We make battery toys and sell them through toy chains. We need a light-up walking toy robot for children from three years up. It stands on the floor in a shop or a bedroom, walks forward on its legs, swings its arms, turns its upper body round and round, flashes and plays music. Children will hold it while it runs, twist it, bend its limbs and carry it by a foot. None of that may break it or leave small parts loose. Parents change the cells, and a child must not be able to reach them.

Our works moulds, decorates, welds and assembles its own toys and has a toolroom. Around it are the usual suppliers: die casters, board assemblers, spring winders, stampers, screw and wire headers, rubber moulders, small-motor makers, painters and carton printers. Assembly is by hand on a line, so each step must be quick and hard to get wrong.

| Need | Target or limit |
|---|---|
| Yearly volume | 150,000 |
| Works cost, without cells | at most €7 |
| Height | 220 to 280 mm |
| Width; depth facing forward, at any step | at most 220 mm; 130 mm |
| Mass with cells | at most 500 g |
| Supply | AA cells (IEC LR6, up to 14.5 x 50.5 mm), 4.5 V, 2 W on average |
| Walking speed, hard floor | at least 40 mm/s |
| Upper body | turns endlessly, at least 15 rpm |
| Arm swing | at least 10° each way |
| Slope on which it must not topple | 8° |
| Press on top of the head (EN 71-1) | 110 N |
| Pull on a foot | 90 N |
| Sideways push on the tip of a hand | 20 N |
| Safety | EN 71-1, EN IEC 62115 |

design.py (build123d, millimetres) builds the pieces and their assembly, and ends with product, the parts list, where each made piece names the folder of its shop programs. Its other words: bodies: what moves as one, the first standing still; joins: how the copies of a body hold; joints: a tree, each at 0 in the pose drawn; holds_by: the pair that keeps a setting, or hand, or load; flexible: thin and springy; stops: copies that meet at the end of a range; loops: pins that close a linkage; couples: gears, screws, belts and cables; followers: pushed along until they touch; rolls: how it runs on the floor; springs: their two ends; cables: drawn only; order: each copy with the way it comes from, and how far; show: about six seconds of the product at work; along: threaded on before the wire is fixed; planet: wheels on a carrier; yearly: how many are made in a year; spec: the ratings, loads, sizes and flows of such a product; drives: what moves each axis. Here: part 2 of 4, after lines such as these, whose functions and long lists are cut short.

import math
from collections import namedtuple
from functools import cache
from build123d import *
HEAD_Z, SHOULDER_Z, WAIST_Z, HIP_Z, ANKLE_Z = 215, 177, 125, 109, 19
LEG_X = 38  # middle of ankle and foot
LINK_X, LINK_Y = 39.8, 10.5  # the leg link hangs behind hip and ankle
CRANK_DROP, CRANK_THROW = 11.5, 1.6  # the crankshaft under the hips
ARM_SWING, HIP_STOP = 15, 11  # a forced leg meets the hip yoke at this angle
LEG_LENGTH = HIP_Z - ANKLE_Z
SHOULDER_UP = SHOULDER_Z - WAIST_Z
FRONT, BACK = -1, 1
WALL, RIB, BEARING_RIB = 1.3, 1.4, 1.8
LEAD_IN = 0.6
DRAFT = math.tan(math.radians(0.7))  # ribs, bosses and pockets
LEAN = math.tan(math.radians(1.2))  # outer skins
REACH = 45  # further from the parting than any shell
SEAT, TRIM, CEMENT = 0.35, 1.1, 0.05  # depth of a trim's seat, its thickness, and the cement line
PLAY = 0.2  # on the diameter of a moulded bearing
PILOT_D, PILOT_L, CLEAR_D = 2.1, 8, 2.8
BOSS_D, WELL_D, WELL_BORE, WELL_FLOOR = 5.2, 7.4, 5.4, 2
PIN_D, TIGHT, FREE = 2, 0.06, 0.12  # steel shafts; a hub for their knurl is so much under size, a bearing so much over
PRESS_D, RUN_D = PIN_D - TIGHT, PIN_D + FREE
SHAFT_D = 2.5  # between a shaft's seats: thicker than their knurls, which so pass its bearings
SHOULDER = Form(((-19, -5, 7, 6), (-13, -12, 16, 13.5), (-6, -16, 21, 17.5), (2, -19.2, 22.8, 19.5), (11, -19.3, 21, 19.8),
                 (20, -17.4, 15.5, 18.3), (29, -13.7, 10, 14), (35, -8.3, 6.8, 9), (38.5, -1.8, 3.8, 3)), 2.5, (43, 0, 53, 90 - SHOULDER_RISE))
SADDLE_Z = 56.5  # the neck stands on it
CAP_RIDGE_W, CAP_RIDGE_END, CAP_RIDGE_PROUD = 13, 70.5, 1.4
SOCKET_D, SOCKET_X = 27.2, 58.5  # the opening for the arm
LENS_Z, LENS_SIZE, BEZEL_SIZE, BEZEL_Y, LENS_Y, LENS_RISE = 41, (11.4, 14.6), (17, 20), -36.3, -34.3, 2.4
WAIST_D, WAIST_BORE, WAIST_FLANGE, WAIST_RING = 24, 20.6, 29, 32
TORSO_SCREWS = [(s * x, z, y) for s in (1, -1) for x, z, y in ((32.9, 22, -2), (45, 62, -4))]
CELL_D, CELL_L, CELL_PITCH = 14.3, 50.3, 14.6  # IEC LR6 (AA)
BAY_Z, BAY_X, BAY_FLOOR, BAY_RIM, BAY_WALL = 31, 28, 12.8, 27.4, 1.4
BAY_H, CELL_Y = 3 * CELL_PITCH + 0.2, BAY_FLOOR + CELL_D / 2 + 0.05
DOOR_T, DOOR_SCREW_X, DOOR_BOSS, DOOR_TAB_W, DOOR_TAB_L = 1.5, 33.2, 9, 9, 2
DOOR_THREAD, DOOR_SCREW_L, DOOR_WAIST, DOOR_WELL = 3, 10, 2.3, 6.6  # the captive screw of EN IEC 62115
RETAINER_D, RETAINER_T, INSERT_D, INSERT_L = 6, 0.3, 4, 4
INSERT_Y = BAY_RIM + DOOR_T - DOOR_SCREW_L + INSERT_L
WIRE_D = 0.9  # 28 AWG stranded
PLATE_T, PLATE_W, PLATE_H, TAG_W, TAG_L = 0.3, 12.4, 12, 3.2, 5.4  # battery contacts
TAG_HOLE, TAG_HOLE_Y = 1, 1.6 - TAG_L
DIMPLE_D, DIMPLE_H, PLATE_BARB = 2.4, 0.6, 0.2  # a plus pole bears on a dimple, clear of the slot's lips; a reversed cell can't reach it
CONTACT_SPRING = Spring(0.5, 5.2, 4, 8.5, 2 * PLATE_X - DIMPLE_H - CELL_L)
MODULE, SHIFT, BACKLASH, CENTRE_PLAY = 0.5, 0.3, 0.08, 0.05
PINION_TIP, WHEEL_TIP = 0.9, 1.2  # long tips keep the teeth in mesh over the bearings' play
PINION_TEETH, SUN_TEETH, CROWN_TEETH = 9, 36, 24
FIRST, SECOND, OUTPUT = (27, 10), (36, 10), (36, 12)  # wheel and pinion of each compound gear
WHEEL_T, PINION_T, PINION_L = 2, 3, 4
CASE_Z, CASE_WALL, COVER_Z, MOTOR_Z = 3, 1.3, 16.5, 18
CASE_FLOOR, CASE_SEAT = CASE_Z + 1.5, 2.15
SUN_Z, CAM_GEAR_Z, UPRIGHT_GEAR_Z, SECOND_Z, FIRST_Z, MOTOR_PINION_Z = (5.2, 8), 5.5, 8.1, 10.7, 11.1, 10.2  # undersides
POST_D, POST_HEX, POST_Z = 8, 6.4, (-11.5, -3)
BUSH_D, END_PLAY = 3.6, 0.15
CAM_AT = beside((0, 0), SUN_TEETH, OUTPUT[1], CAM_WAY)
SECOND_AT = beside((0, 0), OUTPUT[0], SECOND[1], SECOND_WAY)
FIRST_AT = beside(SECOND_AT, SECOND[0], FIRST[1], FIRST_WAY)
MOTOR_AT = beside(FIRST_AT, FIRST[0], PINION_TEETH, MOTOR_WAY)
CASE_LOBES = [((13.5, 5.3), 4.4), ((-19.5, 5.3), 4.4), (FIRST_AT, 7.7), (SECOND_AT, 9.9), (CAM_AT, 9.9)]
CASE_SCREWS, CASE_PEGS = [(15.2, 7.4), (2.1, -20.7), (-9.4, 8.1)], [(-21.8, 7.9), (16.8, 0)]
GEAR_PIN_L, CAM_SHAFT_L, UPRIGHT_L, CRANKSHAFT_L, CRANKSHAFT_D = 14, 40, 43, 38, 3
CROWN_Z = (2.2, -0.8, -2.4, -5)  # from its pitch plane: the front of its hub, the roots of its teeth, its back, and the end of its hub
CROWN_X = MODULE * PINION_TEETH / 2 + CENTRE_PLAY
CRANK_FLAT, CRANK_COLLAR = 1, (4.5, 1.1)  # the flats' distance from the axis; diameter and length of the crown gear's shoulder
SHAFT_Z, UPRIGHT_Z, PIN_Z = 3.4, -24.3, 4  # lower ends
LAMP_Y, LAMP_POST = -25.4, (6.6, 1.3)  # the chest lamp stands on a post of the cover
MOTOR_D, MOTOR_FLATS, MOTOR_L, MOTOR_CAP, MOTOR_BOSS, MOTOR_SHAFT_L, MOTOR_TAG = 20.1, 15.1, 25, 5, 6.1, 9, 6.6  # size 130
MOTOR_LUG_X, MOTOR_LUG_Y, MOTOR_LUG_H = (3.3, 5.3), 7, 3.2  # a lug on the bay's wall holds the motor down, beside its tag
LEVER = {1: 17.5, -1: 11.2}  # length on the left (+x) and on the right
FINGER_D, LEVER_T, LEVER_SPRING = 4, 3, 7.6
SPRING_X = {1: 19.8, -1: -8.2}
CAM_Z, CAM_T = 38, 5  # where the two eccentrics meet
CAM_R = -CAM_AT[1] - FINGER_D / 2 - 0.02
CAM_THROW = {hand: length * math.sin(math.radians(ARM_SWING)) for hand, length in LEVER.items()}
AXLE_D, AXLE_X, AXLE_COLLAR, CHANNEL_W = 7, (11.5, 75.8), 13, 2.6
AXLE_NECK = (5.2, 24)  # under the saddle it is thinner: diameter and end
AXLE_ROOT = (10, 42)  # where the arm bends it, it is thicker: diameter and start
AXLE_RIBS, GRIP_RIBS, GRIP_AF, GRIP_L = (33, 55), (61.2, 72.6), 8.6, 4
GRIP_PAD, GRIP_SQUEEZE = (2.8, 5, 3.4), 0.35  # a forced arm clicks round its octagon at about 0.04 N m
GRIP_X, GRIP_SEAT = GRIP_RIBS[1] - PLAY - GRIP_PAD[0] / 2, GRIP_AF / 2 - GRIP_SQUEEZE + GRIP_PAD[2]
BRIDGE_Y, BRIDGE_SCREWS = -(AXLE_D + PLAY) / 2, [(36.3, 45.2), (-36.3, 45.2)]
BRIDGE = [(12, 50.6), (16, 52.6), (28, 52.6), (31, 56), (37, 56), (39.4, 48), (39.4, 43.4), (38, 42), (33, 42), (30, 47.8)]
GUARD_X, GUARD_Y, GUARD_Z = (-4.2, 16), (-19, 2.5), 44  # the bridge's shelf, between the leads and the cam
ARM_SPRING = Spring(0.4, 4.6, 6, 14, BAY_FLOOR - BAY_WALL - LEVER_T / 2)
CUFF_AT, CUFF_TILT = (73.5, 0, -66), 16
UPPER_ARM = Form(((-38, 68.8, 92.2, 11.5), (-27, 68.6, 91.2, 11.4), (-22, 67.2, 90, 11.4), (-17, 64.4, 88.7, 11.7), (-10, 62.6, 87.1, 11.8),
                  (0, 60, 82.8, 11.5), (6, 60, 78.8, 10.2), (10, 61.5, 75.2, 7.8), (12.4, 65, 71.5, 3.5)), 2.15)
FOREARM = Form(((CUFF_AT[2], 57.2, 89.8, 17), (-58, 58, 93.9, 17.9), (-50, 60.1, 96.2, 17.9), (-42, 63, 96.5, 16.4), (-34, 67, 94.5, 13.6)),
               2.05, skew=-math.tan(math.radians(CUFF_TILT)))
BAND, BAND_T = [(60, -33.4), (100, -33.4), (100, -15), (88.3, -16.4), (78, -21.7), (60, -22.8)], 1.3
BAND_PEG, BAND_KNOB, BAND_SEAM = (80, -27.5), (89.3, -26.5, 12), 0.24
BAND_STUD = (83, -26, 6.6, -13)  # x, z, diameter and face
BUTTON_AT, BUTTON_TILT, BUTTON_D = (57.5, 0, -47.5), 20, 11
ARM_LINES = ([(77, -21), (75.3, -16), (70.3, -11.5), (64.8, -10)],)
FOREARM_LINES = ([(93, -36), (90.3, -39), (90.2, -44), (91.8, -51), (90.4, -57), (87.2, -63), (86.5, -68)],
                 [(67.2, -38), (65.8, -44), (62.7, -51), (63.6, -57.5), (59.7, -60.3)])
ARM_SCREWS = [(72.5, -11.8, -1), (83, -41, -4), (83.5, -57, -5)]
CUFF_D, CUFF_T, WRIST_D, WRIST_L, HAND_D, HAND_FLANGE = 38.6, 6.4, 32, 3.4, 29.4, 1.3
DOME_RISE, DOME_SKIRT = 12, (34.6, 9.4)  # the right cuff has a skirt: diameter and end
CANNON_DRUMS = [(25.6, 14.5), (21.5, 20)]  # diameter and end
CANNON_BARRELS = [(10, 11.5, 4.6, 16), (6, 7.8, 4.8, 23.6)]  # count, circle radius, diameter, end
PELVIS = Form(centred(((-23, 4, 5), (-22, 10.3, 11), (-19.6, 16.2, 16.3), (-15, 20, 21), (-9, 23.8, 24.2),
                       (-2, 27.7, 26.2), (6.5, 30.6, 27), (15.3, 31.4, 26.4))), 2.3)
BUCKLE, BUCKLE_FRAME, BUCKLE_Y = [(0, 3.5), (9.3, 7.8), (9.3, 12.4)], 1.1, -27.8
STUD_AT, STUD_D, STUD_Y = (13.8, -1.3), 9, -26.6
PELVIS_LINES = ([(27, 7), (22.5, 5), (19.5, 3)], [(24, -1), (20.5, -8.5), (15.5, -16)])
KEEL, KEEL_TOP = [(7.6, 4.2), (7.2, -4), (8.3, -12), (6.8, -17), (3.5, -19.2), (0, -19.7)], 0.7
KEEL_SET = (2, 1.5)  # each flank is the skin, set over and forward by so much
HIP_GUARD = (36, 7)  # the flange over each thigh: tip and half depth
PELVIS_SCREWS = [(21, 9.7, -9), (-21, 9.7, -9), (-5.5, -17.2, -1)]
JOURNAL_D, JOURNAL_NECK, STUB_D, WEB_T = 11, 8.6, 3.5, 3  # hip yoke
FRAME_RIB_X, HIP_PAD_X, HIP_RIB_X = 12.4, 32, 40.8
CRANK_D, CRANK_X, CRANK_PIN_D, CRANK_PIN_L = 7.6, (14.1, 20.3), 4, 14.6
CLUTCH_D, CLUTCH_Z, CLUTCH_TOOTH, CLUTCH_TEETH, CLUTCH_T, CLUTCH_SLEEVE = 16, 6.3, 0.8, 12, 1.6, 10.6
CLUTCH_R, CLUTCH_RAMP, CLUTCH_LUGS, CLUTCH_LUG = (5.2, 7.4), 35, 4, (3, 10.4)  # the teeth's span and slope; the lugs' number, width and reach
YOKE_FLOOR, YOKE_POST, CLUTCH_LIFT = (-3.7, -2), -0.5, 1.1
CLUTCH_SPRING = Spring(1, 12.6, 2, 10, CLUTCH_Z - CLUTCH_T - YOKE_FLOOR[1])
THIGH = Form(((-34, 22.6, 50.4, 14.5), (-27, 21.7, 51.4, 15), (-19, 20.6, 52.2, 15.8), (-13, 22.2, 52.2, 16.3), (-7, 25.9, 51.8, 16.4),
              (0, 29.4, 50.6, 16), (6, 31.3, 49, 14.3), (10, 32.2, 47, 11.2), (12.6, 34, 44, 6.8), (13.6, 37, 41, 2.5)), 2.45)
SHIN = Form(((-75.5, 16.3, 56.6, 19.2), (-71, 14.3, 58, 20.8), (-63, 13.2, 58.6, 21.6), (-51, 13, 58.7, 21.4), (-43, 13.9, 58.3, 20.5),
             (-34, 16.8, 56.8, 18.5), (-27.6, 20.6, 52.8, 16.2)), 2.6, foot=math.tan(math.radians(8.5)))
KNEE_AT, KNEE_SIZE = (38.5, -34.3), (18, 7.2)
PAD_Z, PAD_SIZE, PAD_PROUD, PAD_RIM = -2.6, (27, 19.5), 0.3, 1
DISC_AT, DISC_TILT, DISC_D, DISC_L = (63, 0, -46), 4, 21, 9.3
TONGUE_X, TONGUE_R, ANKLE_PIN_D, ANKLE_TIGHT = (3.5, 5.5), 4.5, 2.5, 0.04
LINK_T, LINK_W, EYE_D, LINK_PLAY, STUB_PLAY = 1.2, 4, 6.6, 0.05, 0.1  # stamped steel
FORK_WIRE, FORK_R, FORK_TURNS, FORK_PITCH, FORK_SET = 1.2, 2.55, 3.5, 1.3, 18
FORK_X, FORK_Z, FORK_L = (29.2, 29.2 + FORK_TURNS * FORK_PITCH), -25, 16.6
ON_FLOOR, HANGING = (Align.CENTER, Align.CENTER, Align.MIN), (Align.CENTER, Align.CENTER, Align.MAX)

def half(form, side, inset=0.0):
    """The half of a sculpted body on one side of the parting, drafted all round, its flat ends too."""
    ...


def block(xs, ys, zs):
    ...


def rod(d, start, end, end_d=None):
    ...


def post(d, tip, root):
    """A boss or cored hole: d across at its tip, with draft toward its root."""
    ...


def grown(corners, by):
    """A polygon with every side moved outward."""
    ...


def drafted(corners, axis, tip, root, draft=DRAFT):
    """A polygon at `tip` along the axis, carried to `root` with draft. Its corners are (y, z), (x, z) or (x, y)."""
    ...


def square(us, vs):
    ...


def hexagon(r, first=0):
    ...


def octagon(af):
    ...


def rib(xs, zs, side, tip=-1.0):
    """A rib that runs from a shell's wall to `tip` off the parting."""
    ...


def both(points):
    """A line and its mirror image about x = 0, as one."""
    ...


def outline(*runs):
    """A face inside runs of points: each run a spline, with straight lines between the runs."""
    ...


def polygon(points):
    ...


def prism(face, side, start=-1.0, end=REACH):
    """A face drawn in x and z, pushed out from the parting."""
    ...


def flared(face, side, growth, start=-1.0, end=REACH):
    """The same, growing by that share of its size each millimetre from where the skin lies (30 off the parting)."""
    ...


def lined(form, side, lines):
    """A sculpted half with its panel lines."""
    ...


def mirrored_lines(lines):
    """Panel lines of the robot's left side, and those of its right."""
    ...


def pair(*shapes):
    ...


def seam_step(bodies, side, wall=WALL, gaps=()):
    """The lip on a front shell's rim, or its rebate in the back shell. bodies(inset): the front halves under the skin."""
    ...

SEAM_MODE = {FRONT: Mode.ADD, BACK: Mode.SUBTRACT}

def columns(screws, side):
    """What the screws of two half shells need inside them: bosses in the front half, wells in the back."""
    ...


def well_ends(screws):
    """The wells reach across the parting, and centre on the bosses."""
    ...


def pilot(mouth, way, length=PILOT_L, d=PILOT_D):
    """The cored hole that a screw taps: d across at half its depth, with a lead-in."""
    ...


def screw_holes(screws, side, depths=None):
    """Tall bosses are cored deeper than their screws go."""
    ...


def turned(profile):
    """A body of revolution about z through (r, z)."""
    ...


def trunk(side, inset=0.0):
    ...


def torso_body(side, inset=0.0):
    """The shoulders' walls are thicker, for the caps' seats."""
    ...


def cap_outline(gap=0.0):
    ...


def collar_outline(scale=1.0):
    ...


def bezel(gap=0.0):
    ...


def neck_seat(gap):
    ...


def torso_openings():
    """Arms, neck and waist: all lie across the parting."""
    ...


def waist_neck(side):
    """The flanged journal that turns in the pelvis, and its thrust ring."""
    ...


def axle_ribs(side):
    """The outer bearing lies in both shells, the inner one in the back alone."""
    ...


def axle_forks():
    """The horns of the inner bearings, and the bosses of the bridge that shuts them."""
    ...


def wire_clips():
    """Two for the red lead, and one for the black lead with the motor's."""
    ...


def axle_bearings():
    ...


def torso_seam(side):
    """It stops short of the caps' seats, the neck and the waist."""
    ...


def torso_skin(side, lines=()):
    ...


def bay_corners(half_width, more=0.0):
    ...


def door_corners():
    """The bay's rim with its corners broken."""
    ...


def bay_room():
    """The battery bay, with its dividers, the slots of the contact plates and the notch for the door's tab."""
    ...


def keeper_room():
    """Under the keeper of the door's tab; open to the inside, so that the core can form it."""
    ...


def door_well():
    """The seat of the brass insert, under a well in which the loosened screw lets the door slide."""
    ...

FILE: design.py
def make_back():
    wall_y, x = BAY_FLOOR - BAY_WALL, -BAY_X - BAY_WALL - 0.2
    pack = drafted(door_corners(), "y", BAY_RIM, wall_y)
    bay = drafted(bay_corners(BAY_X + BAY_WALL - 0.1, BAY_WALL - 0.1), "y", wall_y, REACH)
    tall = (BAY_Z - DOOR_TAB_W / 2 - 1.5, BAY_Z + DOOR_TAB_W / 2 + 1.5)
    keeper = [drafted(square((x - DOOR_TAB_L - RIB, x + more), tall), "y", top, wall_y + 1) for more, top in ((0, BAY_RIM + DOOR_T), (1.2, BAY_RIM))]
    lintel = rib((-24, 24), (BAY_Z + BAY_H / 2 + 1, SADDLE_Z - 0.8), BACK, wall_y)
    well_x, well_z, _ = TORSO_SCREWS[0]
    ties = pair(rib((well_x - 1, REACH), (well_z - 11, well_z + 1), BACK),
                rib((well_x - RIB / 2, well_x + RIB / 2), (well_z, BAY_Z - 2), BACK))  # they brace the lower wells
    floor = INSERT_Y - INSERT_L - 2.2
    boss = post(DOOR_BOSS - 1.4, (DOOR_SCREW_X, floor, BAY_Z), (DOOR_SCREW_X, REACH, BAY_Z)).fuse(rib((BAY_X + 0.6, DOOR_SCREW_X), (BAY_Z - 3.2, BAY_Z + 3.2), BACK, floor))
    bridge = [post(BOSS_D, (bx, BRIDGE_Y, bz), (bx, REACH, bz)) for bx, bz in BRIDGE_SCREWS]
    holders = [rib((x, x + RIB), (MOTOR_Z + 0.15, MOTOR_Z + 5), BACK, 6) for x in (-3, 8)]
    motor_top = MOTOR_Z + MOTOR_L + END_PLAY
    holders.append(rib([MOTOR_AT[0] + offset for offset in MOTOR_LUG_X], (motor_top, motor_top + MOTOR_LUG_H), BACK, MOTOR_LUG_Y))
    pegs = [post(3.2, (x, wall_y - 2.5, SHOULDER_UP - LEVER_SPRING), (x, wall_y + 1, SHOULDER_UP - LEVER_SPRING)) for x in SPRING_X.values()]
    with BuildPart() as shell:
        add(torso_skin(BACK))
        add([pack, *keeper, post(DOOR_BOSS, (DOOR_SCREW_X, BAY_RIM, BAY_Z), (DOOR_SCREW_X, wall_y + 1, BAY_Z))])
        add(torso_body(BACK, WALL).cut(bay, lintel, boss, *ties, *axle_ribs(BACK), *holders, *pegs, *bridge, *wire_clips(), *columns(TORSO_SCREWS, BACK)), mode=Mode.SUBTRACT)
        add(torso_seam(BACK), mode=Mode.SUBTRACT)
        add([waist_neck(BACK), *well_ends(TORSO_SCREWS), *axle_forks()])
        add([bay_room(), keeper_room(), door_well(), *[pilot((bx, BRIDGE_Y, bz), (0, 1, 0), 16) for bx, bz in BRIDGE_SCREWS]], mode=Mode.SUBTRACT)
        add(torso_openings() + screw_holes(TORSO_SCREWS, BACK), mode=Mode.SUBTRACT)
        add(axle_bearings(), mode=Mode.SUBTRACT)
    return shell.part


def make_shoulder_bridge():
    """It keeps both shoulder shafts in the back against their springs. Its shelf roofs the cam, and its notch pinches the leads that pass it."""
    (left, right), (front, rear), face = GUARD_X, GUARD_Y, BRIDGE_Y - WALL
    notch = 1.5 * WIRE_D - 0.05
    with BuildPart() as bridge:
        with BuildSketch(Plane.XZ.offset(-BRIDGE_Y)):
            add([polygon(both(BRIDGE)), polygon(square(GUARD_X, (GUARD_Z, BRIDGE[0][1])))])
            with Locations((0, BRIDGE[0][1])):
                Rectangle(2 * notch, 3, mode=Mode.SUBTRACT)
            with Locations(*BRIDGE_SCREWS):
                Circle(CLEAR_D / 2, mode=Mode.SUBTRACT)
        extrude(amount=WALL)
        shelf = square((left + 0.3, right - 0.3), (GUARD_Z + 0.3, GUARD_Z + 1.3))
        add([drafted(shelf, "y", front, face), drafted(shelf, "y", rear, BRIDGE_Y)])
    return bridge.part


def make_collar():
    with BuildPart() as collar:
        add(prism(collar_outline(), FRONT, 7))
        add(trunk(FRONT, SEAT - CEMENT - TRIM), mode=Mode.INTERSECT)
        add([trunk(FRONT, SEAT - CEMENT), neck_seat(0.25), bezel(0.1)], mode=Mode.SUBTRACT)
    return collar.part


def make_shoulder_cap():
    ridge = drafted(square((30, CAP_RIDGE_END), (-CAP_RIDGE_W / 2, CAP_RIDGE_W / 2)), "z", 82, 72, 0.2)
    with BuildPart() as cap:
        for side in (FRONT, BACK):
            skin = half(SHOULDER, side, SEAT - CEMENT - TRIM).fuse(ridge.intersect(half(SHOULDER, side, -CAP_RIDGE_PROUD)).solid())
            add(prism(cap_outline(), side).intersect(skin).solid().cut(half(SHOULDER, side, SEAT - CEMENT)))
        add(rod(SOCKET_D + 0.4, (SOCKET_X, 0, SHOULDER_UP), (85, 0, SHOULDER_UP)), mode=Mode.SUBTRACT)
    return cap.part


def make_chest_lens():
    """It stands on its flange; the lamp shines into the hollow in its back."""
    wide, high = LENS_SIZE
    rim = LENS_Y - BEZEL_Y
    with BuildPart() as lens:
        with BuildSketch():
            Ellipse(wide / 2 + 1.2, high / 2 + 1.2)
        extrude(amount=-1.2)
        with BuildSketch():
            Ellipse(wide / 2, high / 2)
        extrude(amount=rim)
        for size, rise in ((1, 0), (0.85, 0.45), (0.55, 0.82), (0.15, 1)):
            with BuildSketch(Plane.XY.offset(rim + rise * LENS_RISE)):
                Ellipse(size * wide / 2, size * high / 2)
        loft()
        add(post(3.02, (0, 0, 3.1), (0, 0, -1.2)), mode=Mode.SUBTRACT)
    return lens.part


def make_battery_door():
    x = -BAY_X - BAY_WALL
    tab = (BAY_Z - DOOR_TAB_W / 2, BAY_Z + DOOR_TAB_W / 2)
    with BuildPart() as door:
        with BuildSketch(Plane.XZ.offset(-BAY_RIM)):
            add(polygon(door_corners()))
            with Locations((DOOR_SCREW_X - 3, BAY_Z)):
                SlotOverall(DOOR_BOSS + 6, DOOR_BOSS)
            with Locations((DOOR_SCREW_X, BAY_Z)):
                Circle(DOOR_THREAD / 2 + 0.1, mode=Mode.SUBTRACT)
        extrude(amount=-DOOR_T)
        add(rod(RETAINER_D - 0.04, (DOOR_SCREW_X, BAY_RIM, BAY_Z), (DOOR_SCREW_X, BAY_RIM + RETAINER_T + 0.1, BAY_Z)), mode=Mode.SUBTRACT)
        add(block((x - DOOR_TAB_L + 0.2, x + 1.3), (BAY_RIM - DOOR_T + 0.15, BAY_RIM - 0.15), tab))  # the tab, stepped under the keeper
        add(block((x, x + 1.3), (BAY_RIM - 0.15, BAY_RIM), tab))
        with BuildSketch(Plane.XZ.offset(-BAY_RIM - DOOR_T)):  # ribs for the thumb
            with Locations((18, BAY_Z)), GridLocations(2.6, 0, 3, 1):
                SlotOverall(14, 1.2, rotation=90)
        extrude(amount=-0.4)
    return door.part


def contact_outline(cells):
    """A plate that stands on y = 0; the plates at the ends of the row have a solder tag."""
    wide = (PLATE_W + (cells - 1) * CELL_PITCH) / 2
    tag = [(TAG_W / 2, -TAG_L), (TAG_W / 2, 0)] if cells == 1 else []
    return both([*tag, (wide - 0.8, 0), (wide - 0.1, 0.8), (wide - 0.1, 5), (wide + 7 * DRAFT + PLATE_BARB, 7), (wide - 0.1, 7.5), (wide - 0.1, PLATE_H)])


def dimple_places(cells):
    return [((k - (cells - 1) / 2) * CELL_PITCH, CELL_Y - BAY_FLOOR) for k in range(cells)]


def contact_plate(cells):
    with BuildPart() as plate:
        with BuildSketch():
            add(polygon(contact_outline(cells)))
            if cells == 1:
                with Locations((0, TAG_HOLE_Y)):
                    Circle(TAG_HOLE / 2, mode=Mode.SUBTRACT)
        extrude(amount=PLATE_T)
        for z, mode in ((0, Mode.ADD), (PLATE_T, Mode.SUBTRACT)):
            with Locations(*[(x, y, z) for x, y in dimple_places(cells)]):
                Cone(DIMPLE_D / 2, DIMPLE_D / 2 + DIMPLE_H, DIMPLE_H, align=HANGING, mode=mode)
    return plate.part


def make_end_contact():
    return contact_plate(1)


def make_bridge_contact():
    return contact_plate(2)


def coil(spring):
    with BuildPart() as tube:
        Cylinder(spring.outer / 2, spring.fitted, align=ON_FLOOR)
        Cylinder(spring.outer / 2 - spring.wire, spring.fitted, align=ON_FLOOR, mode=Mode.SUBTRACT)
    return tube.part


def make_contact_spring():
    return coil(CONTACT_SPRING)


def make_arm_spring():
    return coil(ARM_SPRING)


def make_clutch_spring():
    return coil(CLUTCH_SPRING)


# ================================================================ gearbox
def gear_outline(teeth):
    """Involute teeth of 20 degrees, one of them on +x. Pinions are shifted out and wheels in."""
    shift = SHIFT if teeth < 17 else -SHIFT
    pitch = MODULE * teeth / 2
    base, root, tip = pitch * math.cos(math.radians(20)), pitch + MODULE * (shift - 1.25), pitch + MODULE * (shift + (PINION_TIP if shift > 0 else WHEEL_TIP))
    thick = MODULE * (math.pi / 2 + 2 * shift * math.tan(math.radians(20))) - BACKLASH / 2

    def involute(r):
        angle = math.acos(min(base / r, 1))
        return math.tan(angle) - angle

    def flank(r, tooth, way):
        angle = 2 * math.pi * tooth / teeth + way * (thick / 2 / pitch + involute(pitch) - involute(r))
        return r * math.cos(angle), r * math.sin(angle)

    start, edges = max(base, root), []
    for k in range(teeth):
        rising, falling = ([flank(r, k, way) for r in (start, (start + tip) / 2, tip)[::-way]] for way in (-1, 1))
        edges += [Edge.make_three_point_arc(*rising), Edge.make_line(rising[-1], falling[0]), Edge.make_three_point_arc(*falling)]
        gap = [falling[-1], *([flank(root, k, 1), flank(root, k + 1, -1)] if base > root else []), flank(start, k + 1, -1)]
        edges += [Edge.make_line(a, b) for a, b in zip(gap, gap[1:])]
    return Face(Wire(edges))


def bore(length, d):
    """A hub's bore, with a lead-in at both ends."""
    r = d / 2
    return turned([(0, 0), (r + 0.15, 0), (r, 0.3), (r, length - 0.3), (r + 0.15, length), (0, length)])


def compound_gear(wheel, pinion, d):
    with BuildPart() as gear:
        extrude(gear_outline(pinion), PINION_T, dir=(0, 0, 1))
        extrude(Pos(0, 0, PINION_T) * gear_outline(wheel), WHEEL_T, dir=(0, 0, 1))
        with BuildSketch(Plane.XY.offset(PINION_T + WHEEL_T)):  # the web is thinner than rim and hub
            Circle(MODULE * wheel / 2 - 2.1)
            Circle(2.4, mode=Mode.SUBTRACT)
        extrude(amount=-0.7, mode=Mode.SUBTRACT)
        add(bore(PINION_T + WHEEL_T, d), mode=Mode.SUBTRACT)
    return gear.part


def make_first_gear():
    return compound_gear(*FIRST, RUN_D)


def make_second_gear():
    return compound_gear(*SECOND, RUN_D)


def make_output_gear():
    return compound_gear(*OUTPUT, PRESS_D)


def make_pinion():
    with BuildPart() as pinion:
        extrude(gear_outline(PINION_TEETH), PINION_L, dir=(0, 0, 1))
        add(bore(PINION_L, PRESS_D), mode=Mode.SUBTRACT)
    return pinion.part


def across_flats(af):
    return hexagon(af / math.sqrt(3))


def make_sun_gear():
    """The gear that the torso walks round, on the hollow post that the clutch holds."""
    low, high = SUN_Z
    with BuildPart() as sun:
        extrude(Pos(0, 0, low) * gear_outline(SUN_TEETH), high - low, dir=(0, 0, 1))
        add(rod(POST_D + 3, (0, 0, CASE_FLOOR + 0.1), (0, 0, low)))
        add(rod(POST_D - 0.16, (0, 0, POST_Z[1]), (0, 0, low), POST_D))
        add(drafted(across_flats(POST_HEX), "z", *POST_Z))
        with BuildSketch(Plane.XY.offset(high)):
            Circle(MODULE * SUN_TEETH / 2 - 2.1)
            Circle(2.9, mode=Mode.SUBTRACT)
        extrude(amount=-1.2, mode=Mode.SUBTRACT)
        add([post(3.7, (0, 0, CASE_Z), (0, 0, POST_Z[0])), rod(SHAFT_D + FREE, (0, 0, CASE_Z), (0, 0, high))], mode=Mode.SUBTRACT)
    return sun.part


def crown_tooth():
    """A face gear's tooth on +x: its flanks grow flatter toward the rim. The pitch plane is z = 0."""
    pitch, wires = MODULE * CROWN_TEETH / 2, []
    for r, root, tip, top in ((pitch - 0.3, 0.37, 0.18, 0.44), (pitch + 1.3, 0.68, 0.11, 0.3)):  # radius, half widths, height
        wires.append(Wire.make_polygon([(r, -root, CROWN_Z[1]), (r, root, CROWN_Z[1]), (r, tip, top), (r, -tip, top)]))
    return Solid.make_loft(wires, ruled=True)


def make_crown_gear():
    """It is pressed on the crankshaft up to the collar; its back runs on a pad of the hip yoke, right behind the mesh."""
    front, roots, back, end = CROWN_Z
    with BuildPart() as crown:
        with Locations((0, 0, roots)):
            Cylinder(MODULE * CROWN_TEETH / 2 + 1.5, roots - back, align=HANGING)
        add([post(CRANKSHAFT_D + 2.4, (0, 0, tip), (0, 0, root)) for tip, root in ((front, roots), (end, back))])
        with PolarLocations(0, CROWN_TEETH, start_angle=180 / CROWN_TEETH):
            add(crown_tooth())
        add(Pos(0, 0, end) * bore(front - end, CRANKSHAFT_D - TIGHT), mode=Mode.SUBTRACT)
    return crown.part


def case_outline(more, z):
    """A band drawn tight round the lobes of the gearbox."""
    circles = [(Vector(x, y, z), r + more) for (x, y), r in CASE_LOBES]
    outs = []
    for (a, ra), (b, rb) in zip(circles, circles[1:] + circles[:1]):
        way, sine = (b - a).normalized(), (ra - rb) / (b - a).length
        outs.append(way * sine + Vector(way.Y, -way.X) * math.sqrt(1 - sine * sine))
    edges = []
    for k, (middle, r) in enumerate(circles):
        came, goes, (following, next_r) = outs[k - 1], outs[k], circles[(k + 1) % len(circles)]
        edges.append(Edge.make_three_point_arc(middle + came * r, middle + (came + goes).normalized() * r, middle + goes * r))
        edges.append(Edge.make_line(middle + goes * r, following + goes * next_r))
    return Wire(edges)


def case_body(more, low):
    return Solid.make_loft([case_outline(more, low), case_outline(more + DRAFT * (COVER_Z - low), COVER_Z)], ruled=True)


def gear_axes():
    """Each shaft's place, and the underside of the gear on it."""
    return [(CAM_AT, CAM_GEAR_Z), (SECOND_AT, SECOND_Z), (FIRST_AT, FIRST_Z)]


def make_gearbox_case():
    with BuildPart() as case:
        add(case_body(CASE_WALL, CASE_Z))
        add(case_body(0, CASE_FLOOR), mode=Mode.SUBTRACT)
        add(turned([(0, -1), (POST_D / 2 + 1.5, -1), (POST_D / 2 + 1.6, CASE_Z), (WAIST_BORE / 2 - 1.5, CASE_Z), (WAIST_BORE / 2 - 1.4, 0),
                    (WAIST_BORE / 2 - 0.4, 0), (WAIST_BORE / 2 - 0.1, 0.6), (WAIST_BORE / 2 - 0.1, CASE_SEAT), (WAIST_BORE / 2 + 0.55, CASE_SEAT),
                    (WAIST_BORE / 2 + 0.55, CASE_Z + 0.5), (0, CASE_Z + 0.5)]))  # bearing, pilot and shoulder
        add([post(BUSH_D, (*at, z - END_PLAY), (*at, CASE_FLOOR)) for at, z in gear_axes()])
        add([post(4.7, (*at, COVER_Z), (*at, CASE_Z)) for at in CASE_SCREWS])
        for at in CASE_PEGS:
            add([post(3, (*at, COVER_Z), (*at, CASE_FLOOR)), rod(1.5, (*at, MOTOR_Z - 0.2), (*at, COVER_Z), 1.7)])
        add(post(RUN_D, (*CAM_AT, CAM_GEAR_Z), (*CAM_AT, CASE_Z)), mode=Mode.SUBTRACT)
        for at, z in gear_axes()[1:]:  # the gear pins are pressed in down to a floor
            add(Pos(*at, PIN_Z) * turned([(0, 0), (PRESS_D / 2, 0), (PRESS_D / 2, z - PIN_Z - 0.5), (PRESS_D / 2 + 0.25, z - PIN_Z), (0, z - PIN_Z)]), mode=Mode.SUBTRACT)
        add([pilot((*at, COVER_Z), (0, 0, -1), 11) for at in CASE_SCREWS], mode=Mode.SUBTRACT)
        add(post(POST_D + PLAY, (0, 0, CASE_FLOOR), (0, 0, -1)), mode=Mode.SUBTRACT)
    return case.part


def make_gearbox_cover():
    x, y = MOTOR_AT
    axes = [(at, z, SHAFT_D if at == CAM_AT else PIN_D) for at, z in (*gear_axes(), ((0, 0), UPRIGHT_GEAR_Z))]
    wide, thick = LAMP_POST
    face = LAMP_Y - 1
    with BuildPart() as cover:
        with BuildSketch(Plane.XY.offset(COVER_Z)):
            add(Face(case_outline(CASE_WALL + DRAFT * (COVER_Z - CASE_Z), 0)))
            with Locations(*CASE_SCREWS):
                Circle(2.7)
            with Locations(MOTOR_AT):
                RectangleRounded(MOTOR_FLATS + 2.8, 11, 1)
            with Locations((0, face - thick - 0.45)):
                RectangleRounded(wide + 1.6, 10, 0.5, align=(Align.CENTER, Align.MIN))
        extrude(amount=MOTOR_Z - COVER_Z)
        for way in (1, -1):  # the motor stands between two cheeks, on its flats
            add(drafted(square((x + way * (MOTOR_FLATS / 2 + 0.15), x + way * (MOTOR_FLATS / 2 + 1.15)), (y - 4.5, y + 3)), "z", MOTOR_Z + 9, MOTOR_Z))
        add([post(BUSH_D + d - PIN_D, (*at, z + PINION_T + WHEEL_T + END_PLAY), (*at, COVER_Z)) for at, z, d in axes])
        add(post(SHAFT_D + 2.6, (*CAM_AT, MOTOR_Z + 4), (*CAM_AT, MOTOR_Z)))
        add(drafted(square((-wide / 2, wide / 2), (face - thick, face - 0.03)), "z", LENS_Z + 2, MOTOR_Z))  # the lamp's post and its cradle
        add([rod(3.06, (0, face + 1, LENS_Z), (0, face - 3, LENS_Z)), drafted(square((-1.53, 1.53), (face - 3, face + 1)), "z", LENS_Z, LENS_Z + 2, 0.1)], mode=Mode.SUBTRACT)
        for at, z, d in axes:
            low = z + PINION_T + WHEEL_T + END_PLAY
            add(Pos(*at, low) * bore(MOTOR_Z + 4 - low, d + FREE), mode=Mode.SUBTRACT)
        for d, places in ((CLEAR_D, CASE_SCREWS), (1.8, CASE_PEGS), (MOTOR_BOSS + 0.1, [MOTOR_AT])):
            add([rod(d, (*at, COVER_Z), (*at, MOTOR_Z)) for at in places], mode=Mode.SUBTRACT)
    return cover.part


def shaft(length, d=PIN_D):
    with BuildPart() as wire:
        Cylinder(d / 2, length, align=ON_FLOOR)
        chamfer(wire.edges().filter_by(GeomType.CIRCLE), 0.2)
    return wire.part


def make_gear_pin():
    return shaft(GEAR_PIN_L)


def stepped_profile(length, low, high):
    """A shaft that is thicker between two heights; the lead-ins of its hubs seat on the cones there."""
    r, body, point, cone = PIN_D / 2, SHAFT_D / 2, 0.2, 0.25
    return [(0, 0), (r - point, 0), (r, point), (r, low - cone), (body, low + cone), (body, high - cone), (r, high + cone), (r, length - point), (r - point, length), (0, length)]


CAM_SHAFT = stepped_profile(CAM_SHAFT_L, CAM_GEAR_Z + PINION_T + WHEEL_T - SHAFT_Z, CAM_Z - CAM_T - SHAFT_Z)
UPRIGHT_SHAFT = stepped_profile(UPRIGHT_L, PINION_L + 0.3, UPRIGHT_GEAR_Z - UPRIGHT_Z)


def revolved(profile):
    with BuildPart() as wire:
        with BuildSketch(Plane.XZ):
            add(polygon(profile))
        revolve(axis=Axis.Z)
    return wire.part


def make_cam_shaft():
    return revolved(CAM_SHAFT)


def make_upright_shaft():
    return revolved(UPRIGHT_SHAFT)


def crankshaft_profile():
    r, point, (collar, thick) = CRANKSHAFT_D / 2, 0.3, CRANK_COLLAR
    z = CRANKSHAFT_L / 2 + CROWN_X - CROWN_Z[0]
    return [(0, 0), (r - point, 0), (r, point), (r, z - thick), (collar / 2, z - thick), (collar / 2, z), (r, z), (r, CRANKSHAFT_L - point), (r - point, CRANKSHAFT_L), (0, CRANKSHAFT_L)]


def crank_flats():
    """The way that each flat faces, and its ends. They lie opposite, so that two like cranks go on half a turn apart only."""
    seat = CRANKSHAFT_L / 2 - CRANK_X[0]
    return [(1, (0, seat)), (-1, (CRANKSHAFT_L - seat, CRANKSHAFT_L))]


def make_crankshaft():
    with BuildPart() as wire:
        add(revolved(crankshaft_profile()))
        add([block((way * CRANK_FLAT, way * CRANKSHAFT_D), (-CRANKSHAFT_D, CRANKSHAFT_D), ends) for way, ends in crank_flats()], mode=Mode.SUBTRACT)
    return wire.part


def make_arm_cam():
    """Two eccentrics, half a turn apart: the lower for the left arm, the upper for the right."""
    with BuildPart() as cam:
        for hand, throw in CAM_THROW.items():
            x, end = -hand * throw, -hand * CAM_T
            add(rod(2 * CAM_R + 0.04, (x, 0, 0), (x, 0, end), 2 * CAM_R - 0.06))
            pocket = rod(2 * CAM_R - 3.4, (x, 0, -hand * 1.2), (x, 0, end), 2 * CAM_R - 3.2)
            add(pocket.cut(rod(5, (0, 0, 0), (0, 0, end), 4.8), drafted(square((0, hand * CAM_R), (-2.2, 2.2)), "z", end, 0)), mode=Mode.SUBTRACT)
        add(Pos(0, 0, -CAM_T) * bore(2 * CAM_T, PRESS_D), mode=Mode.SUBTRACT)
    return cam.part


# ================================================================ arms
def wire_channel(hand):
    return drafted(square((hand * (AXLE_X[0] - 1), hand * (AXLE_X[1] + 1)), (-CHANNEL_W / 2, CHANNEL_W / 2)), "y", -1.2, AXLE_COLLAR / 2 + 1)


def shoulder_shaft(hand):
    """It carries an arm, which a rubber pad holds on its octagon, and the lamp's wires in its channel; the finger on its lever rides on the cam."""
    inner, outer = AXLE_X
    drop, reach = -LEVER[hand], CAM_THROW[hand] + 1.2
    lever = {1: [(17, 0), (22.6, 0), (22.6, drop), (17, drop)], -1: [(-17, 0), (-12, 0), (-5.2, -6.5), (-5.2, drop), (-11.2, drop), (-11.2, -6)]}[hand]
    finger_root = max(hand * x for x, z in lever if z == drop) * hand

    def along(d, start, end):
        return rod(d, (hand * start, 0, 0), (hand * end, 0, 0))

    (root_d, root_x), grip = AXLE_ROOT, GRIP_RIBS[1] - END_PLAY
    with BuildPart() as axle:
        add([along(AXLE_NECK[0], inner, AXLE_NECK[1]), along(AXLE_D, AXLE_NECK[1], outer), along(root_d, root_x, grip - GRIP_L)])
        add([along(AXLE_COLLAR, x, x + 1.3) for x in (AXLE_RIBS[1] - 1.5, AXLE_RIBS[1] + BEARING_RIB + 0.2)])
        add([drafted(octagon(GRIP_AF), "x", hand * (grip - GRIP_L), hand * grip, 0), along(AXLE_D + 2.4, GRIP_RIBS[1] + BEARING_RIB + END_PLAY, outer)])
        add(drafted(lever, "y", -LEVER_T / 2, LEVER_T / 2, 0))
        add(rod(FINGER_D, (finger_root, 0, drop), (CAM_AT[0] - hand * reach, 0, drop)))
        add(post(3.2, (SPRING_X[hand], LEVER_T / 2 + 2, -LEVER_SPRING), (SPRING_X[hand], 0, -LEVER_SPRING)))
        core = drafted(square((hand * (root_x + 1.5), hand * (grip - GRIP_L - 1.5)), (-CHANNEL_W / 2, CHANNEL_W / 2)), "y", -2.8, -AXLE_COLLAR)
        add([wire_channel(hand), core], mode=Mode.SUBTRACT)
    return axle.part


def make_left_shoulder_shaft():
    return shoulder_shaft(1)


def make_right_shoulder_shaft():
    return shoulder_shaft(-1)


def make_shoulder_pad():
    with BuildPart() as pad:
        Box(*GRIP_PAD, align=ON_FLOOR)
        fillet(pad.edges().filter_by(Axis.Z), 0.5)
    return pad.part


CUFF_PLACE = Location(CUFF_AT, (0, 180 + CUFF_TILT, 0))  # its z points out of the wrist
LAMP_Z = -WALL - 1.1  # the underside of the hand lamp's flange


def arm_body(side, inset=0.0):
    return half(UPPER_ARM, side, inset).fuse(half(FOREARM, side, inset))


def arm_openings():
    """The shaft's bearings, the hand lamp's seat and the wrist: all lie across the parting."""
    wrist = turned([(0, LAMP_Z - 2), (1.9, LAMP_Z - 2), (1.9, LAMP_Z - 0.05), (3, LAMP_Z - 0.05), (3, LAMP_Z + 1.05), (2.55, LAMP_Z + 1.05),
                    (2.55, 0), (WRIST_D / 2 - 1.5, 0.6), (WRIST_D / 2 - 1.5, 12), (0, 12)])
    return [rod(AXLE_ROOT[0] + PLAY, (55, 0, 0), (GRIP_RIBS[0] + 4, 0, 0)), rod(AXLE_D + PLAY, (GRIP_RIBS[1] - 1, 0, 0), (AXLE_X[1], 0, 0)), CUFF_PLACE * wrist]


def band_socket(side):
    return rod(3.1, (BAND_PEG[0], side * 8, BAND_PEG[1]), (BAND_PEG[0], side * REACH, BAND_PEG[1]))


def arm_seam(side):
    """It stops short of the shaft and the wrist."""
    gaps = [square((55, 66 - 0.3 * side), (-10 + 0.3 * side, 15)), [(50, -80), (100, -80), (100, -70.5 - 0.3 * side), (50, -56 - 0.3 * side)]]
    return seam_step(lambda inset: [half(form, FRONT, inset) for form in (UPPER_ARM, FOREARM)], side, gaps=map(polygon, gaps))


@cache
def arm_shell(side):
    inner, outer = GRIP_RIBS
    ribs = [rib((inner - 1.5, inner + BEARING_RIB), (-9, 20), side), rib((outer, outer + BEARING_RIB), (-6.5, 20), side)]
    if side == FRONT:  # the floor and the cheeks of the pad's pocket
        x, z = GRIP_X - GRIP_PAD[0] / 2 - 0.15, GRIP_PAD[1] / 2 + 0.1
        span = (x - 0.5, outer + 0.5)
        ribs.append(rib((x - 1.1, x), (-z - RIB - 0.3, z + RIB + 0.3), side, AXLE_ROOT[0] / 2 + 0.4))
        ribs += [rib(span, (-z - 0.5, z + 0.5), side, GRIP_SEAT), *[rib(span, zs, side, GRIP_AF / 2 + 0.8) for zs in ((z, z + RIB), (-z - RIB, -z))]]
    lamp_seat = CUFF_PLACE * rib((-4.4, 4.4), (LAMP_Z - 1.2, -1), side)
    toward = Plane((0, 0, 0), z_dir=(0, side, 0))
    button = turned([(0, -0.15), (1, -0.15), (BUTTON_D / 2 - 2, 0.15), (BUTTON_D / 2 - 1.5, 0), (BUTTON_D / 2 - 0.5, 0), (BUTTON_D / 2, 0.6), (BUTTON_D / 2 + 0.4, 5.5), (0, 5.5)])
    with BuildPart() as shell:
        add([lined(UPPER_ARM, side, ARM_LINES), lined(FOREARM, side, FOREARM_LINES)])
        add((Location(BUTTON_AT, (0, 90 + BUTTON_TILT, 0)) * button).split(toward))
        add((CUFF_PLACE * rod(WRIST_D, (0, 0, -1), (0, 0, WRIST_L))).split(toward))
        add(arm_body(side, WALL).cut(*ribs, lamp_seat, *columns(ARM_SCREWS, side)), mode=Mode.SUBTRACT)
        add(arm_seam(side), mode=SEAM_MODE[side])
        if side == BACK:
            add(well_ends(ARM_SCREWS))
        add([*arm_openings(), band_socket(side), *screw_holes(ARM_SCREWS, side)], mode=Mode.SUBTRACT)
    return shell.part


def mirrored(piece):
    with BuildPart() as other:
        mirror(piece, about=Plane.YZ)
    return other.part


def make_left_arm_front():
    return arm_shell(FRONT)


def make_left_arm_back():
    return arm_shell(BACK)


def make_right_arm_front():
    return mirrored(arm_shell(FRONT))


def make_right_arm_back():
    return mirrored(arm_shell(BACK))

@cache
def make_left_elbow_band():
    """Half a band: in front on the left arm, behind on the right."""
    (x, z), (knob_x, knob_z, knob_d), (stud_x, stud_z, stud_d, stud_y) = BAND_PEG, BAND_KNOB, BAND_STUD
    with BuildPart() as band:
        add(drafted(BAND, "y", -14, 1, LEAN))
        add(half(UPPER_ARM, FRONT, -BAND_T), mode=Mode.INTERSECT)
        add(Solid.make_sphere(knob_d / 2, Plane((knob_x, 0.5, knob_z), x_dir=(0, 1, 0), z_dir=(0, 0, 1))).split(Plane((0, 0, 0), z_dir=(0, FRONT, 0))))
        add([post(stud_d, (stud_x, stud_y, stud_z), (stud_x, -8, stud_z))])
        add([half(UPPER_ARM, FRONT, -CEMENT), rod(stud_d - 2.4, (stud_x, stud_y, stud_z), (stud_x, stud_y + 0.35, stud_z), stud_d - 2.8)], mode=Mode.SUBTRACT)
        add(rod(2.8, (x, -9.6, z), (x, -12, z), 3.05))
        split(bisect_by=Plane.XZ.offset(BAND_SEAM / 2))
    return band.part


def make_right_elbow_band():
    return mirrored(make_left_elbow_band())


def make_cuff():
    """Cemented on the wrist, it holds the hand by its flange."""
    lip = WRIST_L + HAND_FLANGE + 0.05
    with BuildPart() as cuff:
        with BuildSketch(Plane.XZ):
            with Locations((HAND_D / 2 + 0.1, 0.1)):
                Rectangle((CUFF_D - HAND_D) / 2 - 0.1, CUFF_T, align=Align.MIN)
            fillet(vertices().group_by(Axis.X)[-1], 2.6)
            Polygon((0, 0), (WRIST_D / 2 + 0.5, 0), (WRIST_D / 2 + 0.18, 0.7), (WRIST_D / 2 + 0.13, lip), (0, lip), align=None, mode=Mode.SUBTRACT)
        revolve(axis=Axis.Z)
    return cuff.part


def make_dome_cuff():
    d, end = DOME_SKIRT
    r = HAND_D / 2 + 0.1
    with BuildPart() as cuff:
        add(make_cuff())
        add(turned([(r, CUFF_T - 1.5), (d / 2, CUFF_T - 1.5), (d / 2 - 0.1, end - 0.6), (d / 2 - 0.7, end), (r + 1.3, end), (r, CUFF_T + 0.1)]))
    return cuff.part


def cap_of_ball(r, rise, z):
    """A part of a ball that stands on the plane z, r wide to each side."""
    radius = (r * r + rise * rise) / (2 * rise)
    return Solid.make_sphere(radius, Plane((0, 0, z + rise - radius)), math.degrees(math.asin(1 - rise / radius)), 90)


def make_dome():
    r = HAND_D / 2
    with BuildPart() as dome:
        add(rod(WRIST_D - 0.2, (0, 0, WRIST_L), (0, 0, WRIST_L + HAND_FLANGE)))
        add([rod(HAND_D, (0, 0, WRIST_L), (0, 0, CUFF_T)), cap_of_ball(r, DOME_RISE, CUFF_T)])
        add([rod(HAND_D - 2 * WALL + 0.1, (0, 0, WRIST_L), (0, 0, CUFF_T), HAND_D - 2 * WALL), cap_of_ball(r - WALL, DOME_RISE - WALL, CUFF_T)], mode=Mode.SUBTRACT)
    return dome.part


def make_cannon():
    with BuildPart() as cannon:
        add([rod(WRIST_D - 0.2, (0, 0, WRIST_L), (0, 0, WRIST_L + HAND_FLANGE)), rod(HAND_D, (0, 0, WRIST_L), (0, 0, CUFF_T))])
        add([post(d, (0, 0, end), (0, 0, CUFF_T)) for d, end in CANNON_DRUMS])
        for count, r, d, end in CANNON_BARRELS:
            with PolarLocations(r, count, start_angle=180 / count):
                add(post(d, (0, 0, end), (0, 0, CUFF_T)))
        add([post(d - 3, (0, 0, end - 1.5), (0, 0, WRIST_L)) for d, end in CANNON_DRUMS], mode=Mode.SUBTRACT)
        count, r, d, end = CANNON_BARRELS[-1]
        with PolarLocations(r, count, start_angle=180 / count):  # muzzles
            add(rod(d - 2.4, (0, 0, end - 3.6), (0, 0, end), d - 2.2), mode=Mode.SUBTRACT)
    return cannon.part


# ================================================================ pelvis
PELVIS_TOP = PELVIS.rows[-1][0]
CLUTCH_TOP = CLUTCH_Z + CLUTCH_TOOTH + CLUTCH_T


def yoke_slots(start, end):
    """Where the hip yoke passes a wall or rib."""
    web = drafted(square((start, end), (-WEB_T / 2 - 0.02, WEB_T / 2 + 0.02)), "y", LINK_Y + STUB_D / 2 + 0.1, -1)
    return pair(rod(JOURNAL_D + 0.1, (start, 0, 0), (end, 0, 0)).fuse(web))


def pelvis_openings():
    """Waist, hips and cranks: all lie across the parting."""
    crank = rod(CRANK_D + 0.8, (FRAME_RIB_X + RIB + 0.2, 0, -CRANK_DROP), (30, 0, -CRANK_DROP))
    return [rod(WAIST_D + PLAY, (0, 0, PELVIS_TOP - 3), (0, 0, PELVIS_TOP + 5)), *yoke_slots(FRAME_RIB_X - 0.5, 40), *pair(crank)]


def buckle_corners(more=0.0):
    return grown(both(BUCKLE), more)


def keel():
    """The ridged plate under the buckle."""
    over, forward = KEEL_SET
    flank = flared(outline(KEEL, [(0, KEEL_TOP)]), FRONT, -0.002, 8).split(Plane.YZ)
    return pair(flank.fuse(block((0, 1), (-REACH, -8), (KEEL[-1][1] + 1, KEEL_TOP - 1))).intersect(Pos(-over, -forward, 0) * half(PELVIS, FRONT)).solid())


def pelvis_seam(side):
    """It runs under the cranks, and from the hips up to the waist."""
    gaps = [square((-40, 40), (-16.5 + 0.3 * side, 6.5 - 0.3 * side)), square((-17 + 0.3 * side, 17 - 0.3 * side), (0, 20))]
    return seam_step(lambda inset: [half(PELVIS, FRONT, inset)], side, gaps=map(polygon, gaps))


def pelvis_shell(side):
    (tip, deep), top = HIP_GUARD, WAIST_Z - HIP_Z
    ribs = pair(rib((FRAME_RIB_X, FRAME_RIB_X + RIB), (-30, CLUTCH_TOP + 1), side))
    if side == BACK:  # they tie the wells to the wall
        ribs += [rib((x - 2.8, x + 2.8), (math.copysign(30, z), z + math.copysign(1, z)), side) for x, z, _ in PELVIS_SCREWS]
    under = CLUTCH_TOP + 0.1
    shelf = rib((-FRAME_RIB_X - 0.5, FRAME_RIB_X + 0.5), (under, under + RIB), side)  # the clutch hub bears under it, and is led in by a ramp
    wedge = [(-side, under - 0.3), (side * 3 * LEAD_IN, under - 0.3), (side * 3 * LEAD_IN, under - 0.04), (-side, under + 1.5 * LEAD_IN)]
    ramp = drafted(wedge, "x", -CLUTCH_D / 2 - 1, CLUTCH_D / 2 + 1, 0)
    bead = turned([(0, PELVIS_TOP - 0.8), (0, top), (WAIST_D / 2, top), (WAIST_D / 2 + 2.6, top - 0.1), (WAIST_D / 2 + 3.4, PELVIS_TOP - 0.8)])  # the torso rests on it
    with BuildPart() as shell:
        add(lined(PELVIS, side, mirrored_lines(PELVIS_LINES) if side == FRONT else ()))
        if side == FRONT:
            add(keel())
            add(drafted(buckle_corners(BUCKLE_FRAME), "y", BUCKLE_Y, BUCKLE_Y + 3, 0.45))
            add(drafted(buckle_corners(CEMENT), "y", BUCKLE_Y + SEAT + CEMENT, BUCKLE_Y - 2), mode=Mode.SUBTRACT)
            stud = turned([(0, 1.1), (STUD_D / 2 - 2, 1.1), (STUD_D / 2 - 1.4, 0), (STUD_D / 2 - 0.5, 0), (STUD_D / 2 + 0.2, 0.7), (STUD_D / 2 + 1.2, 8), (0, 8)])
            slot = drafted(square((-0.4, 0.4), (-2, 2)), "z", 1.7, 1, 0.1)
            add(pair(Location((STUD_AT[0], STUD_Y, STUD_AT[1]), (-90, 0, 0)) * stud.cut(slot)))
        add(pair(drafted(square((28, tip), (PELVIS_TOP - 1.3, PELVIS_TOP - 0.2)), "y", side * deep, 0)))
        add(bead.split(Plane((0, 0, 0), z_dir=(0, side, 0))))
        add(half(PELVIS, side, WALL).cut(*ribs, shelf.cut(ramp), *columns(PELVIS_SCREWS, side)), mode=Mode.SUBTRACT)
        add(pelvis_seam(side), mode=SEAM_MODE[side])
        if side == BACK:
            add(well_ends(PELVIS_SCREWS))
        add(pelvis_openings() + screw_holes(PELVIS_SCREWS, side, [9, 9, 13.5]), mode=Mode.SUBTRACT)
        add([rod(CRANKSHAFT_D + FREE, (-16, 0, -CRANK_DROP), (16, 0, -CRANK_DROP)), rod(CLUTCH_SLEEVE + PLAY, (0, 0, CLUTCH_Z), (0, 0, CLUTCH_TOP + 2))], mode=Mode.SUBTRACT)
    return shell.part


def make_pelvis_front():
    return pelvis_shell(FRONT)


def make_pelvis_back():
    return pelvis_shell(BACK)


def make_buckle():
    with BuildPart() as buckle:
        with BuildSketch(Plane.XZ.offset(-BUCKLE_Y - SEAT)):
            add(polygon(buckle_corners()))
        extrude(amount=TRIM)
        chamfer(buckle.edges().group_by(Axis.Y)[0], 0.4)
    return buckle.part


def make_hip_yoke():
    """Both hip journals and link stubs. Between them lie the clutch's cup, the pinion's bearing and the pad behind the crown gear, which together set the mesh."""
    (low, floor), (lug_w, lug_end) = YOKE_FLOOR, CLUTCH_LUG
    r, neck, cup = JOURNAL_D / 2, JOURNAL_NECK / 2, CLUTCH_D / 2 + 0.2
    inner, outer, web_end = HIP_RIB_X - END_PLAY, HIP_RIB_X + BEARING_RIB + END_PLAY, LINK_X - LINK_T / 2 - 0.1
    collar = FRAME_RIB_X - 0.2
    journal = turned([(0, cup + 0.2), (r, cup + 0.3), (r, collar - 1.3), (r + 1.2, collar - 1.2), (r + 1.2, collar - 0.5), (r + 0.7, collar), (r, collar + 0.04), (r, inner - 0.05), (neck, inner),
                      (neck, outer), (r, outer + 0.05), (r, outer + 1.3), (r - 0.4, outer + 1.6), (0, outer + 1.7)])
    stub = turned([(0, web_end - 3), ((STUB_D - STUB_PLAY) / 2, web_end - 3), ((STUB_D - STUB_PLAY) / 2, HIP_RIB_X - 0.45), (STUB_D / 2 - 0.2, HIP_RIB_X - 0.25), (0, HIP_RIB_X - 0.25)])
    edge = LINK_Y + STUB_D / 2
    web = [(0, -WEB_T / 2), (edge - LEAD_IN, -WEB_T / 2), (edge, LEAD_IN - WEB_T / 2), (edge, WEB_T / 2 - LEAD_IN), (edge - LEAD_IN, WEB_T / 2), (0, WEB_T / 2)]
    back, pad_end = CROWN_X - CROWN_Z[2] + 0.03, CRANKSHAFT_D / 2 + 1.5 - CRANK_DROP
    pad = [(back, low + 0.5), (back + 0.04, pad_end + 1), (back + 0.5, pad_end), (back + 1.8, pad_end), (back + 3, low + 0.5)]
    with BuildPart() as yoke:
        add(pair(Rot(0, 90, 0) * journal, Location((0, LINK_Y, 0), (0, 90, 0)) * stub))
        add(drafted(web, "x", -web_end, web_end, 0))
        add([post(2 * cup + 3.2, (0, 0, end), (0, 0, 0)) for end in (low, CLUTCH_Z - 0.3)])
        add(drafted(pad, "y", -3, 3, 0).intersect(drafted(square((0, cup), (-2.5, 2.5)), "z", pad_end, 0)))
        add(post(2 * cup, (0, 0, floor), (0, 0, CLUTCH_Z)), mode=Mode.SUBTRACT)
        add(post(CLUTCH_SPRING.outer - 2 * CLUTCH_SPRING.wire - 0.4, (0, 0, YOKE_POST), (0, 0, floor)))
        with PolarLocations(0, CLUTCH_LUGS, start_angle=180 / CLUTCH_LUGS):  # the slots of the ring's lugs
            add(drafted(square((cup - 1, lug_end + 0.5), (-lug_w / 2 - 0.03, lug_w / 2 + 0.03)), "z", CLUTCH_Z - CLUTCH_T - CLUTCH_LIFT - 0.4, CLUTCH_Z), mode=Mode.SUBTRACT)
        for up in (1, -1):  # the journals are cored to three upright webs
            add(pair(*[drafted(square((cup + 2.1, outer + 0.2), (way * 1.2, way * 3)), "z", up * 1, up * JOURNAL_D) for way in (1, -1)]), mode=Mode.SUBTRACT)
        add(Pos(0, 0, low) * bore(YOKE_POST - low, SHAFT_D + FREE), mode=Mode.SUBTRACT)
    return yoke.part


def clutch_tooth():
    """A ramped tooth on +x that stands on z = 0; it rides out of its mate when the waist is forced."""
    pitch, wires = 2 * math.pi / CLUTCH_TEETH, []
    slope = 1 / (math.tan(math.radians(CLUTCH_RAMP)) * pitch * sum(CLUTCH_R) / 2)  # pitches for each millimetre of height
    root, tip = ((0.24 + (CLUTCH_TOOTH / 2 - z) * slope, z) for z in (-0.1, CLUTCH_TOOTH - 0.02))
    for r, lean in zip(CLUTCH_R, (0.05, -0.05)):
        corners = both([root, tip])
        wires.append(Wire.make_polygon([(r + lean * z, r * math.tan(part * pitch), z) for part, z in corners]))
    return Solid.make_loft(wires, ruled=True)


def make_clutch_ring():
    """Its lugs slide in the slots of the yoke's cup, outside the teeth, so that it can't bind; its sleeve ends the lift on the yoke's post."""
    stop, (lug_w, lug_end) = YOKE_POST + CLUTCH_LIFT - CLUTCH_Z, CLUTCH_LUG
    with BuildPart() as ring:
        with BuildSketch():
            Circle(CLUTCH_D / 2)
            with PolarLocations(lug_end - lug_w, CLUTCH_LUGS):
                RectangleRounded(2 * lug_w, lug_w, 0.3)
        extrude(amount=-CLUTCH_T)
        add(post(CLUTCH_SPRING.outer - 2 * CLUTCH_SPRING.wire - 0.4, (0, 0, stop), (0, 0, -CLUTCH_T)))
        with PolarLocations(0, CLUTCH_TEETH, start_angle=-180 / CLUTCH_LUGS):
            add(clutch_tooth())
        add(post(POST_D, (0, 0, 0), (0, 0, stop)), mode=Mode.SUBTRACT)
    return ring.part


def make_clutch_hub():
    """It slides onto the hexagon of the sun gear's post, teeth down; it is drawn teeth up."""
    end = CLUTCH_Z + CLUTCH_TOOTH - (WAIST_Z - HIP_Z + POST_Z[1] - END_PLAY)
    with BuildPart() as hub:
        Cylinder(CLUTCH_D / 2, CLUTCH_T, align=HANGING)
        chamfer(hub.edges().group_by(Axis.Z)[0], LEAD_IN)
        add(post(CLUTCH_SLEEVE - 0.1, (0, 0, end), (0, 0, -CLUTCH_T)))
        with PolarLocations(0, CLUTCH_TEETH, start_angle=180 / CLUTCH_TEETH):
            add(clutch_tooth())
        add(drafted(across_flats(POST_HEX + 0.14), "z", 0, end), mode=Mode.SUBTRACT)
    return hub.part


def make_crank():
    """Its bore has a flat, and goes on up to the step of the crankshaft's."""
    length, r = CRANK_X[1] - CRANK_X[0], (CRANKSHAFT_D - TIGHT) / 2
    seat = turned([(0, 0), (r + 0.15, 0), (r, 0.3), (r, length - 1), (0, length - 1)])
    with BuildPart() as crank:
        Cone(CRANK_D / 2 - 0.07, CRANK_D / 2, length, align=ON_FLOOR)
        with Locations((CRANK_THROW, 0, length)):
            Cone(CRANK_PIN_D / 2, CRANK_PIN_D / 2 - 0.135, CRANK_PIN_L, align=ON_FLOOR)
        chamfer(crank.edges().group_by(Axis.Z)[-1], 0.4)
        add(seat.split(Plane.YZ.offset(CRANK_FLAT - TIGHT / 2), Keep.BOTTOM), mode=Mode.SUBTRACT)
    return crank.part


# ================================================================ legs
DISC_PLACE = Location(DISC_AT, (0, 90 - DISC_TILT, 0))


def leg_body(side, inset=0.0):
    return half(THIGH, side, inset).fuse(half(SHIN, side, inset))


def knee_outline(gap=0.0):
    with BuildSketch() as pad:
        with Locations(KNEE_AT):
            SlotOverall(*(size + 2 * gap for size in KNEE_SIZE))
    return pad.sketch.face()


def pad_plug(gap=0.0):
    """The thigh pad's tapered seat."""
    wide, high = PAD_SIZE
    ovals = [Plane((x, 0, PAD_Z), x_dir=(0, 0, 1), z_dir=(1, 0, 0)) * Wire([Edge.make_ellipse(high / 2 + more + gap, wide / 2 + more + gap)]) for x, more in ((HIP_RIB_X + BEARING_RIB + 0.4, -0.4), (55, 0.3))]
    return Solid.make_loft(ovals, ruled=True)


def disc_plug(gap=0.0):
    return rod(DISC_D + 2 * gap, (0, 0, -2.6), (0, 0, -DISC_L - 0.8 * bool(gap)), DISC_D - 1 + 2 * gap - 0.12 * bool(gap))


def leg_openings(side):
    """Hip, trim seats, ankle, the crank pin's window and the way of the link: all lie across the parting."""
    stop = math.radians(HIP_STOP)
    high, wide = CRANK_THROW + CRANK_PIN_D / 2 + 0.3, CRANK_THROW + CRANK_PIN_D / 2 + CRANK_DROP * math.tan(stop) + 0.3
    eye = Location((LEG_X + TONGUE_X[0] - 0.1, 0, -LEG_LENGTH), (0, 90, 0)) * bore(TONGUE_X[1] - TONGUE_X[0] + 0.2, ANKLE_PIN_D + FREE)
    openings = [rod(JOURNAL_D + PLAY, (24, 0, 0), (HIP_RIB_X - 1, 0, 0)), pad_plug(2 * CEMENT), DISC_PLACE * disc_plug(CEMENT), eye, Pos(-sum(TONGUE_X), 0, 0) * eye,
                drafted(square((15, FORK_X[0]), (-CRANK_DROP - high, -CRANK_DROP + high)), "y", side * wide, -side)]
    if side == BACK:  # the web of the hip yoke stops a forced leg at either edge of the first
        swing = WEB_T / 2 + (LINK_Y + STUB_D / 2 - LEAD_IN) * math.tan(stop)
        openings.append(drafted(square((24, HIP_RIB_X - 1), (-swing, swing)), "y", LINK_Y + STUB_D / 2 + 0.4, -1))
        openings.append(drafted(square((LINK_X - LINK_T / 2 - 0.3, LINK_X + LINK_T / 2 + 0.3), (-80, -68)), "y", LINK_Y + LINK_W / 2 + 0.6, -1))
    return openings


def fork_rest(side, hand):
    """The rib that reaches across the parting to hold one leg of the spring open, and cradles its coil."""
    x, r = FORK_X[(side == FRONT) == (hand > 0)], FORK_R + FORK_WIRE / 2 + 0.1
    top, span = -CRANK_DROP - CRANK_THROW - CRANK_PIN_D / 2 - 0.7, (x - 0.8, x + 0.8)
    inside = rib(span, (FORK_Z - r - RIB, top), side, 0).cut(rod(2 * r, (x - 2, 0, FORK_Z), (x + 2, 0, FORK_Z)))
    across = drafted(square((x - 0.75, x + 0.75), (FORK_Z + r + 0.3, top - 0.05)), "y", -side * (FORK_R - FORK_WIRE / 2), 0)
    return inside, across
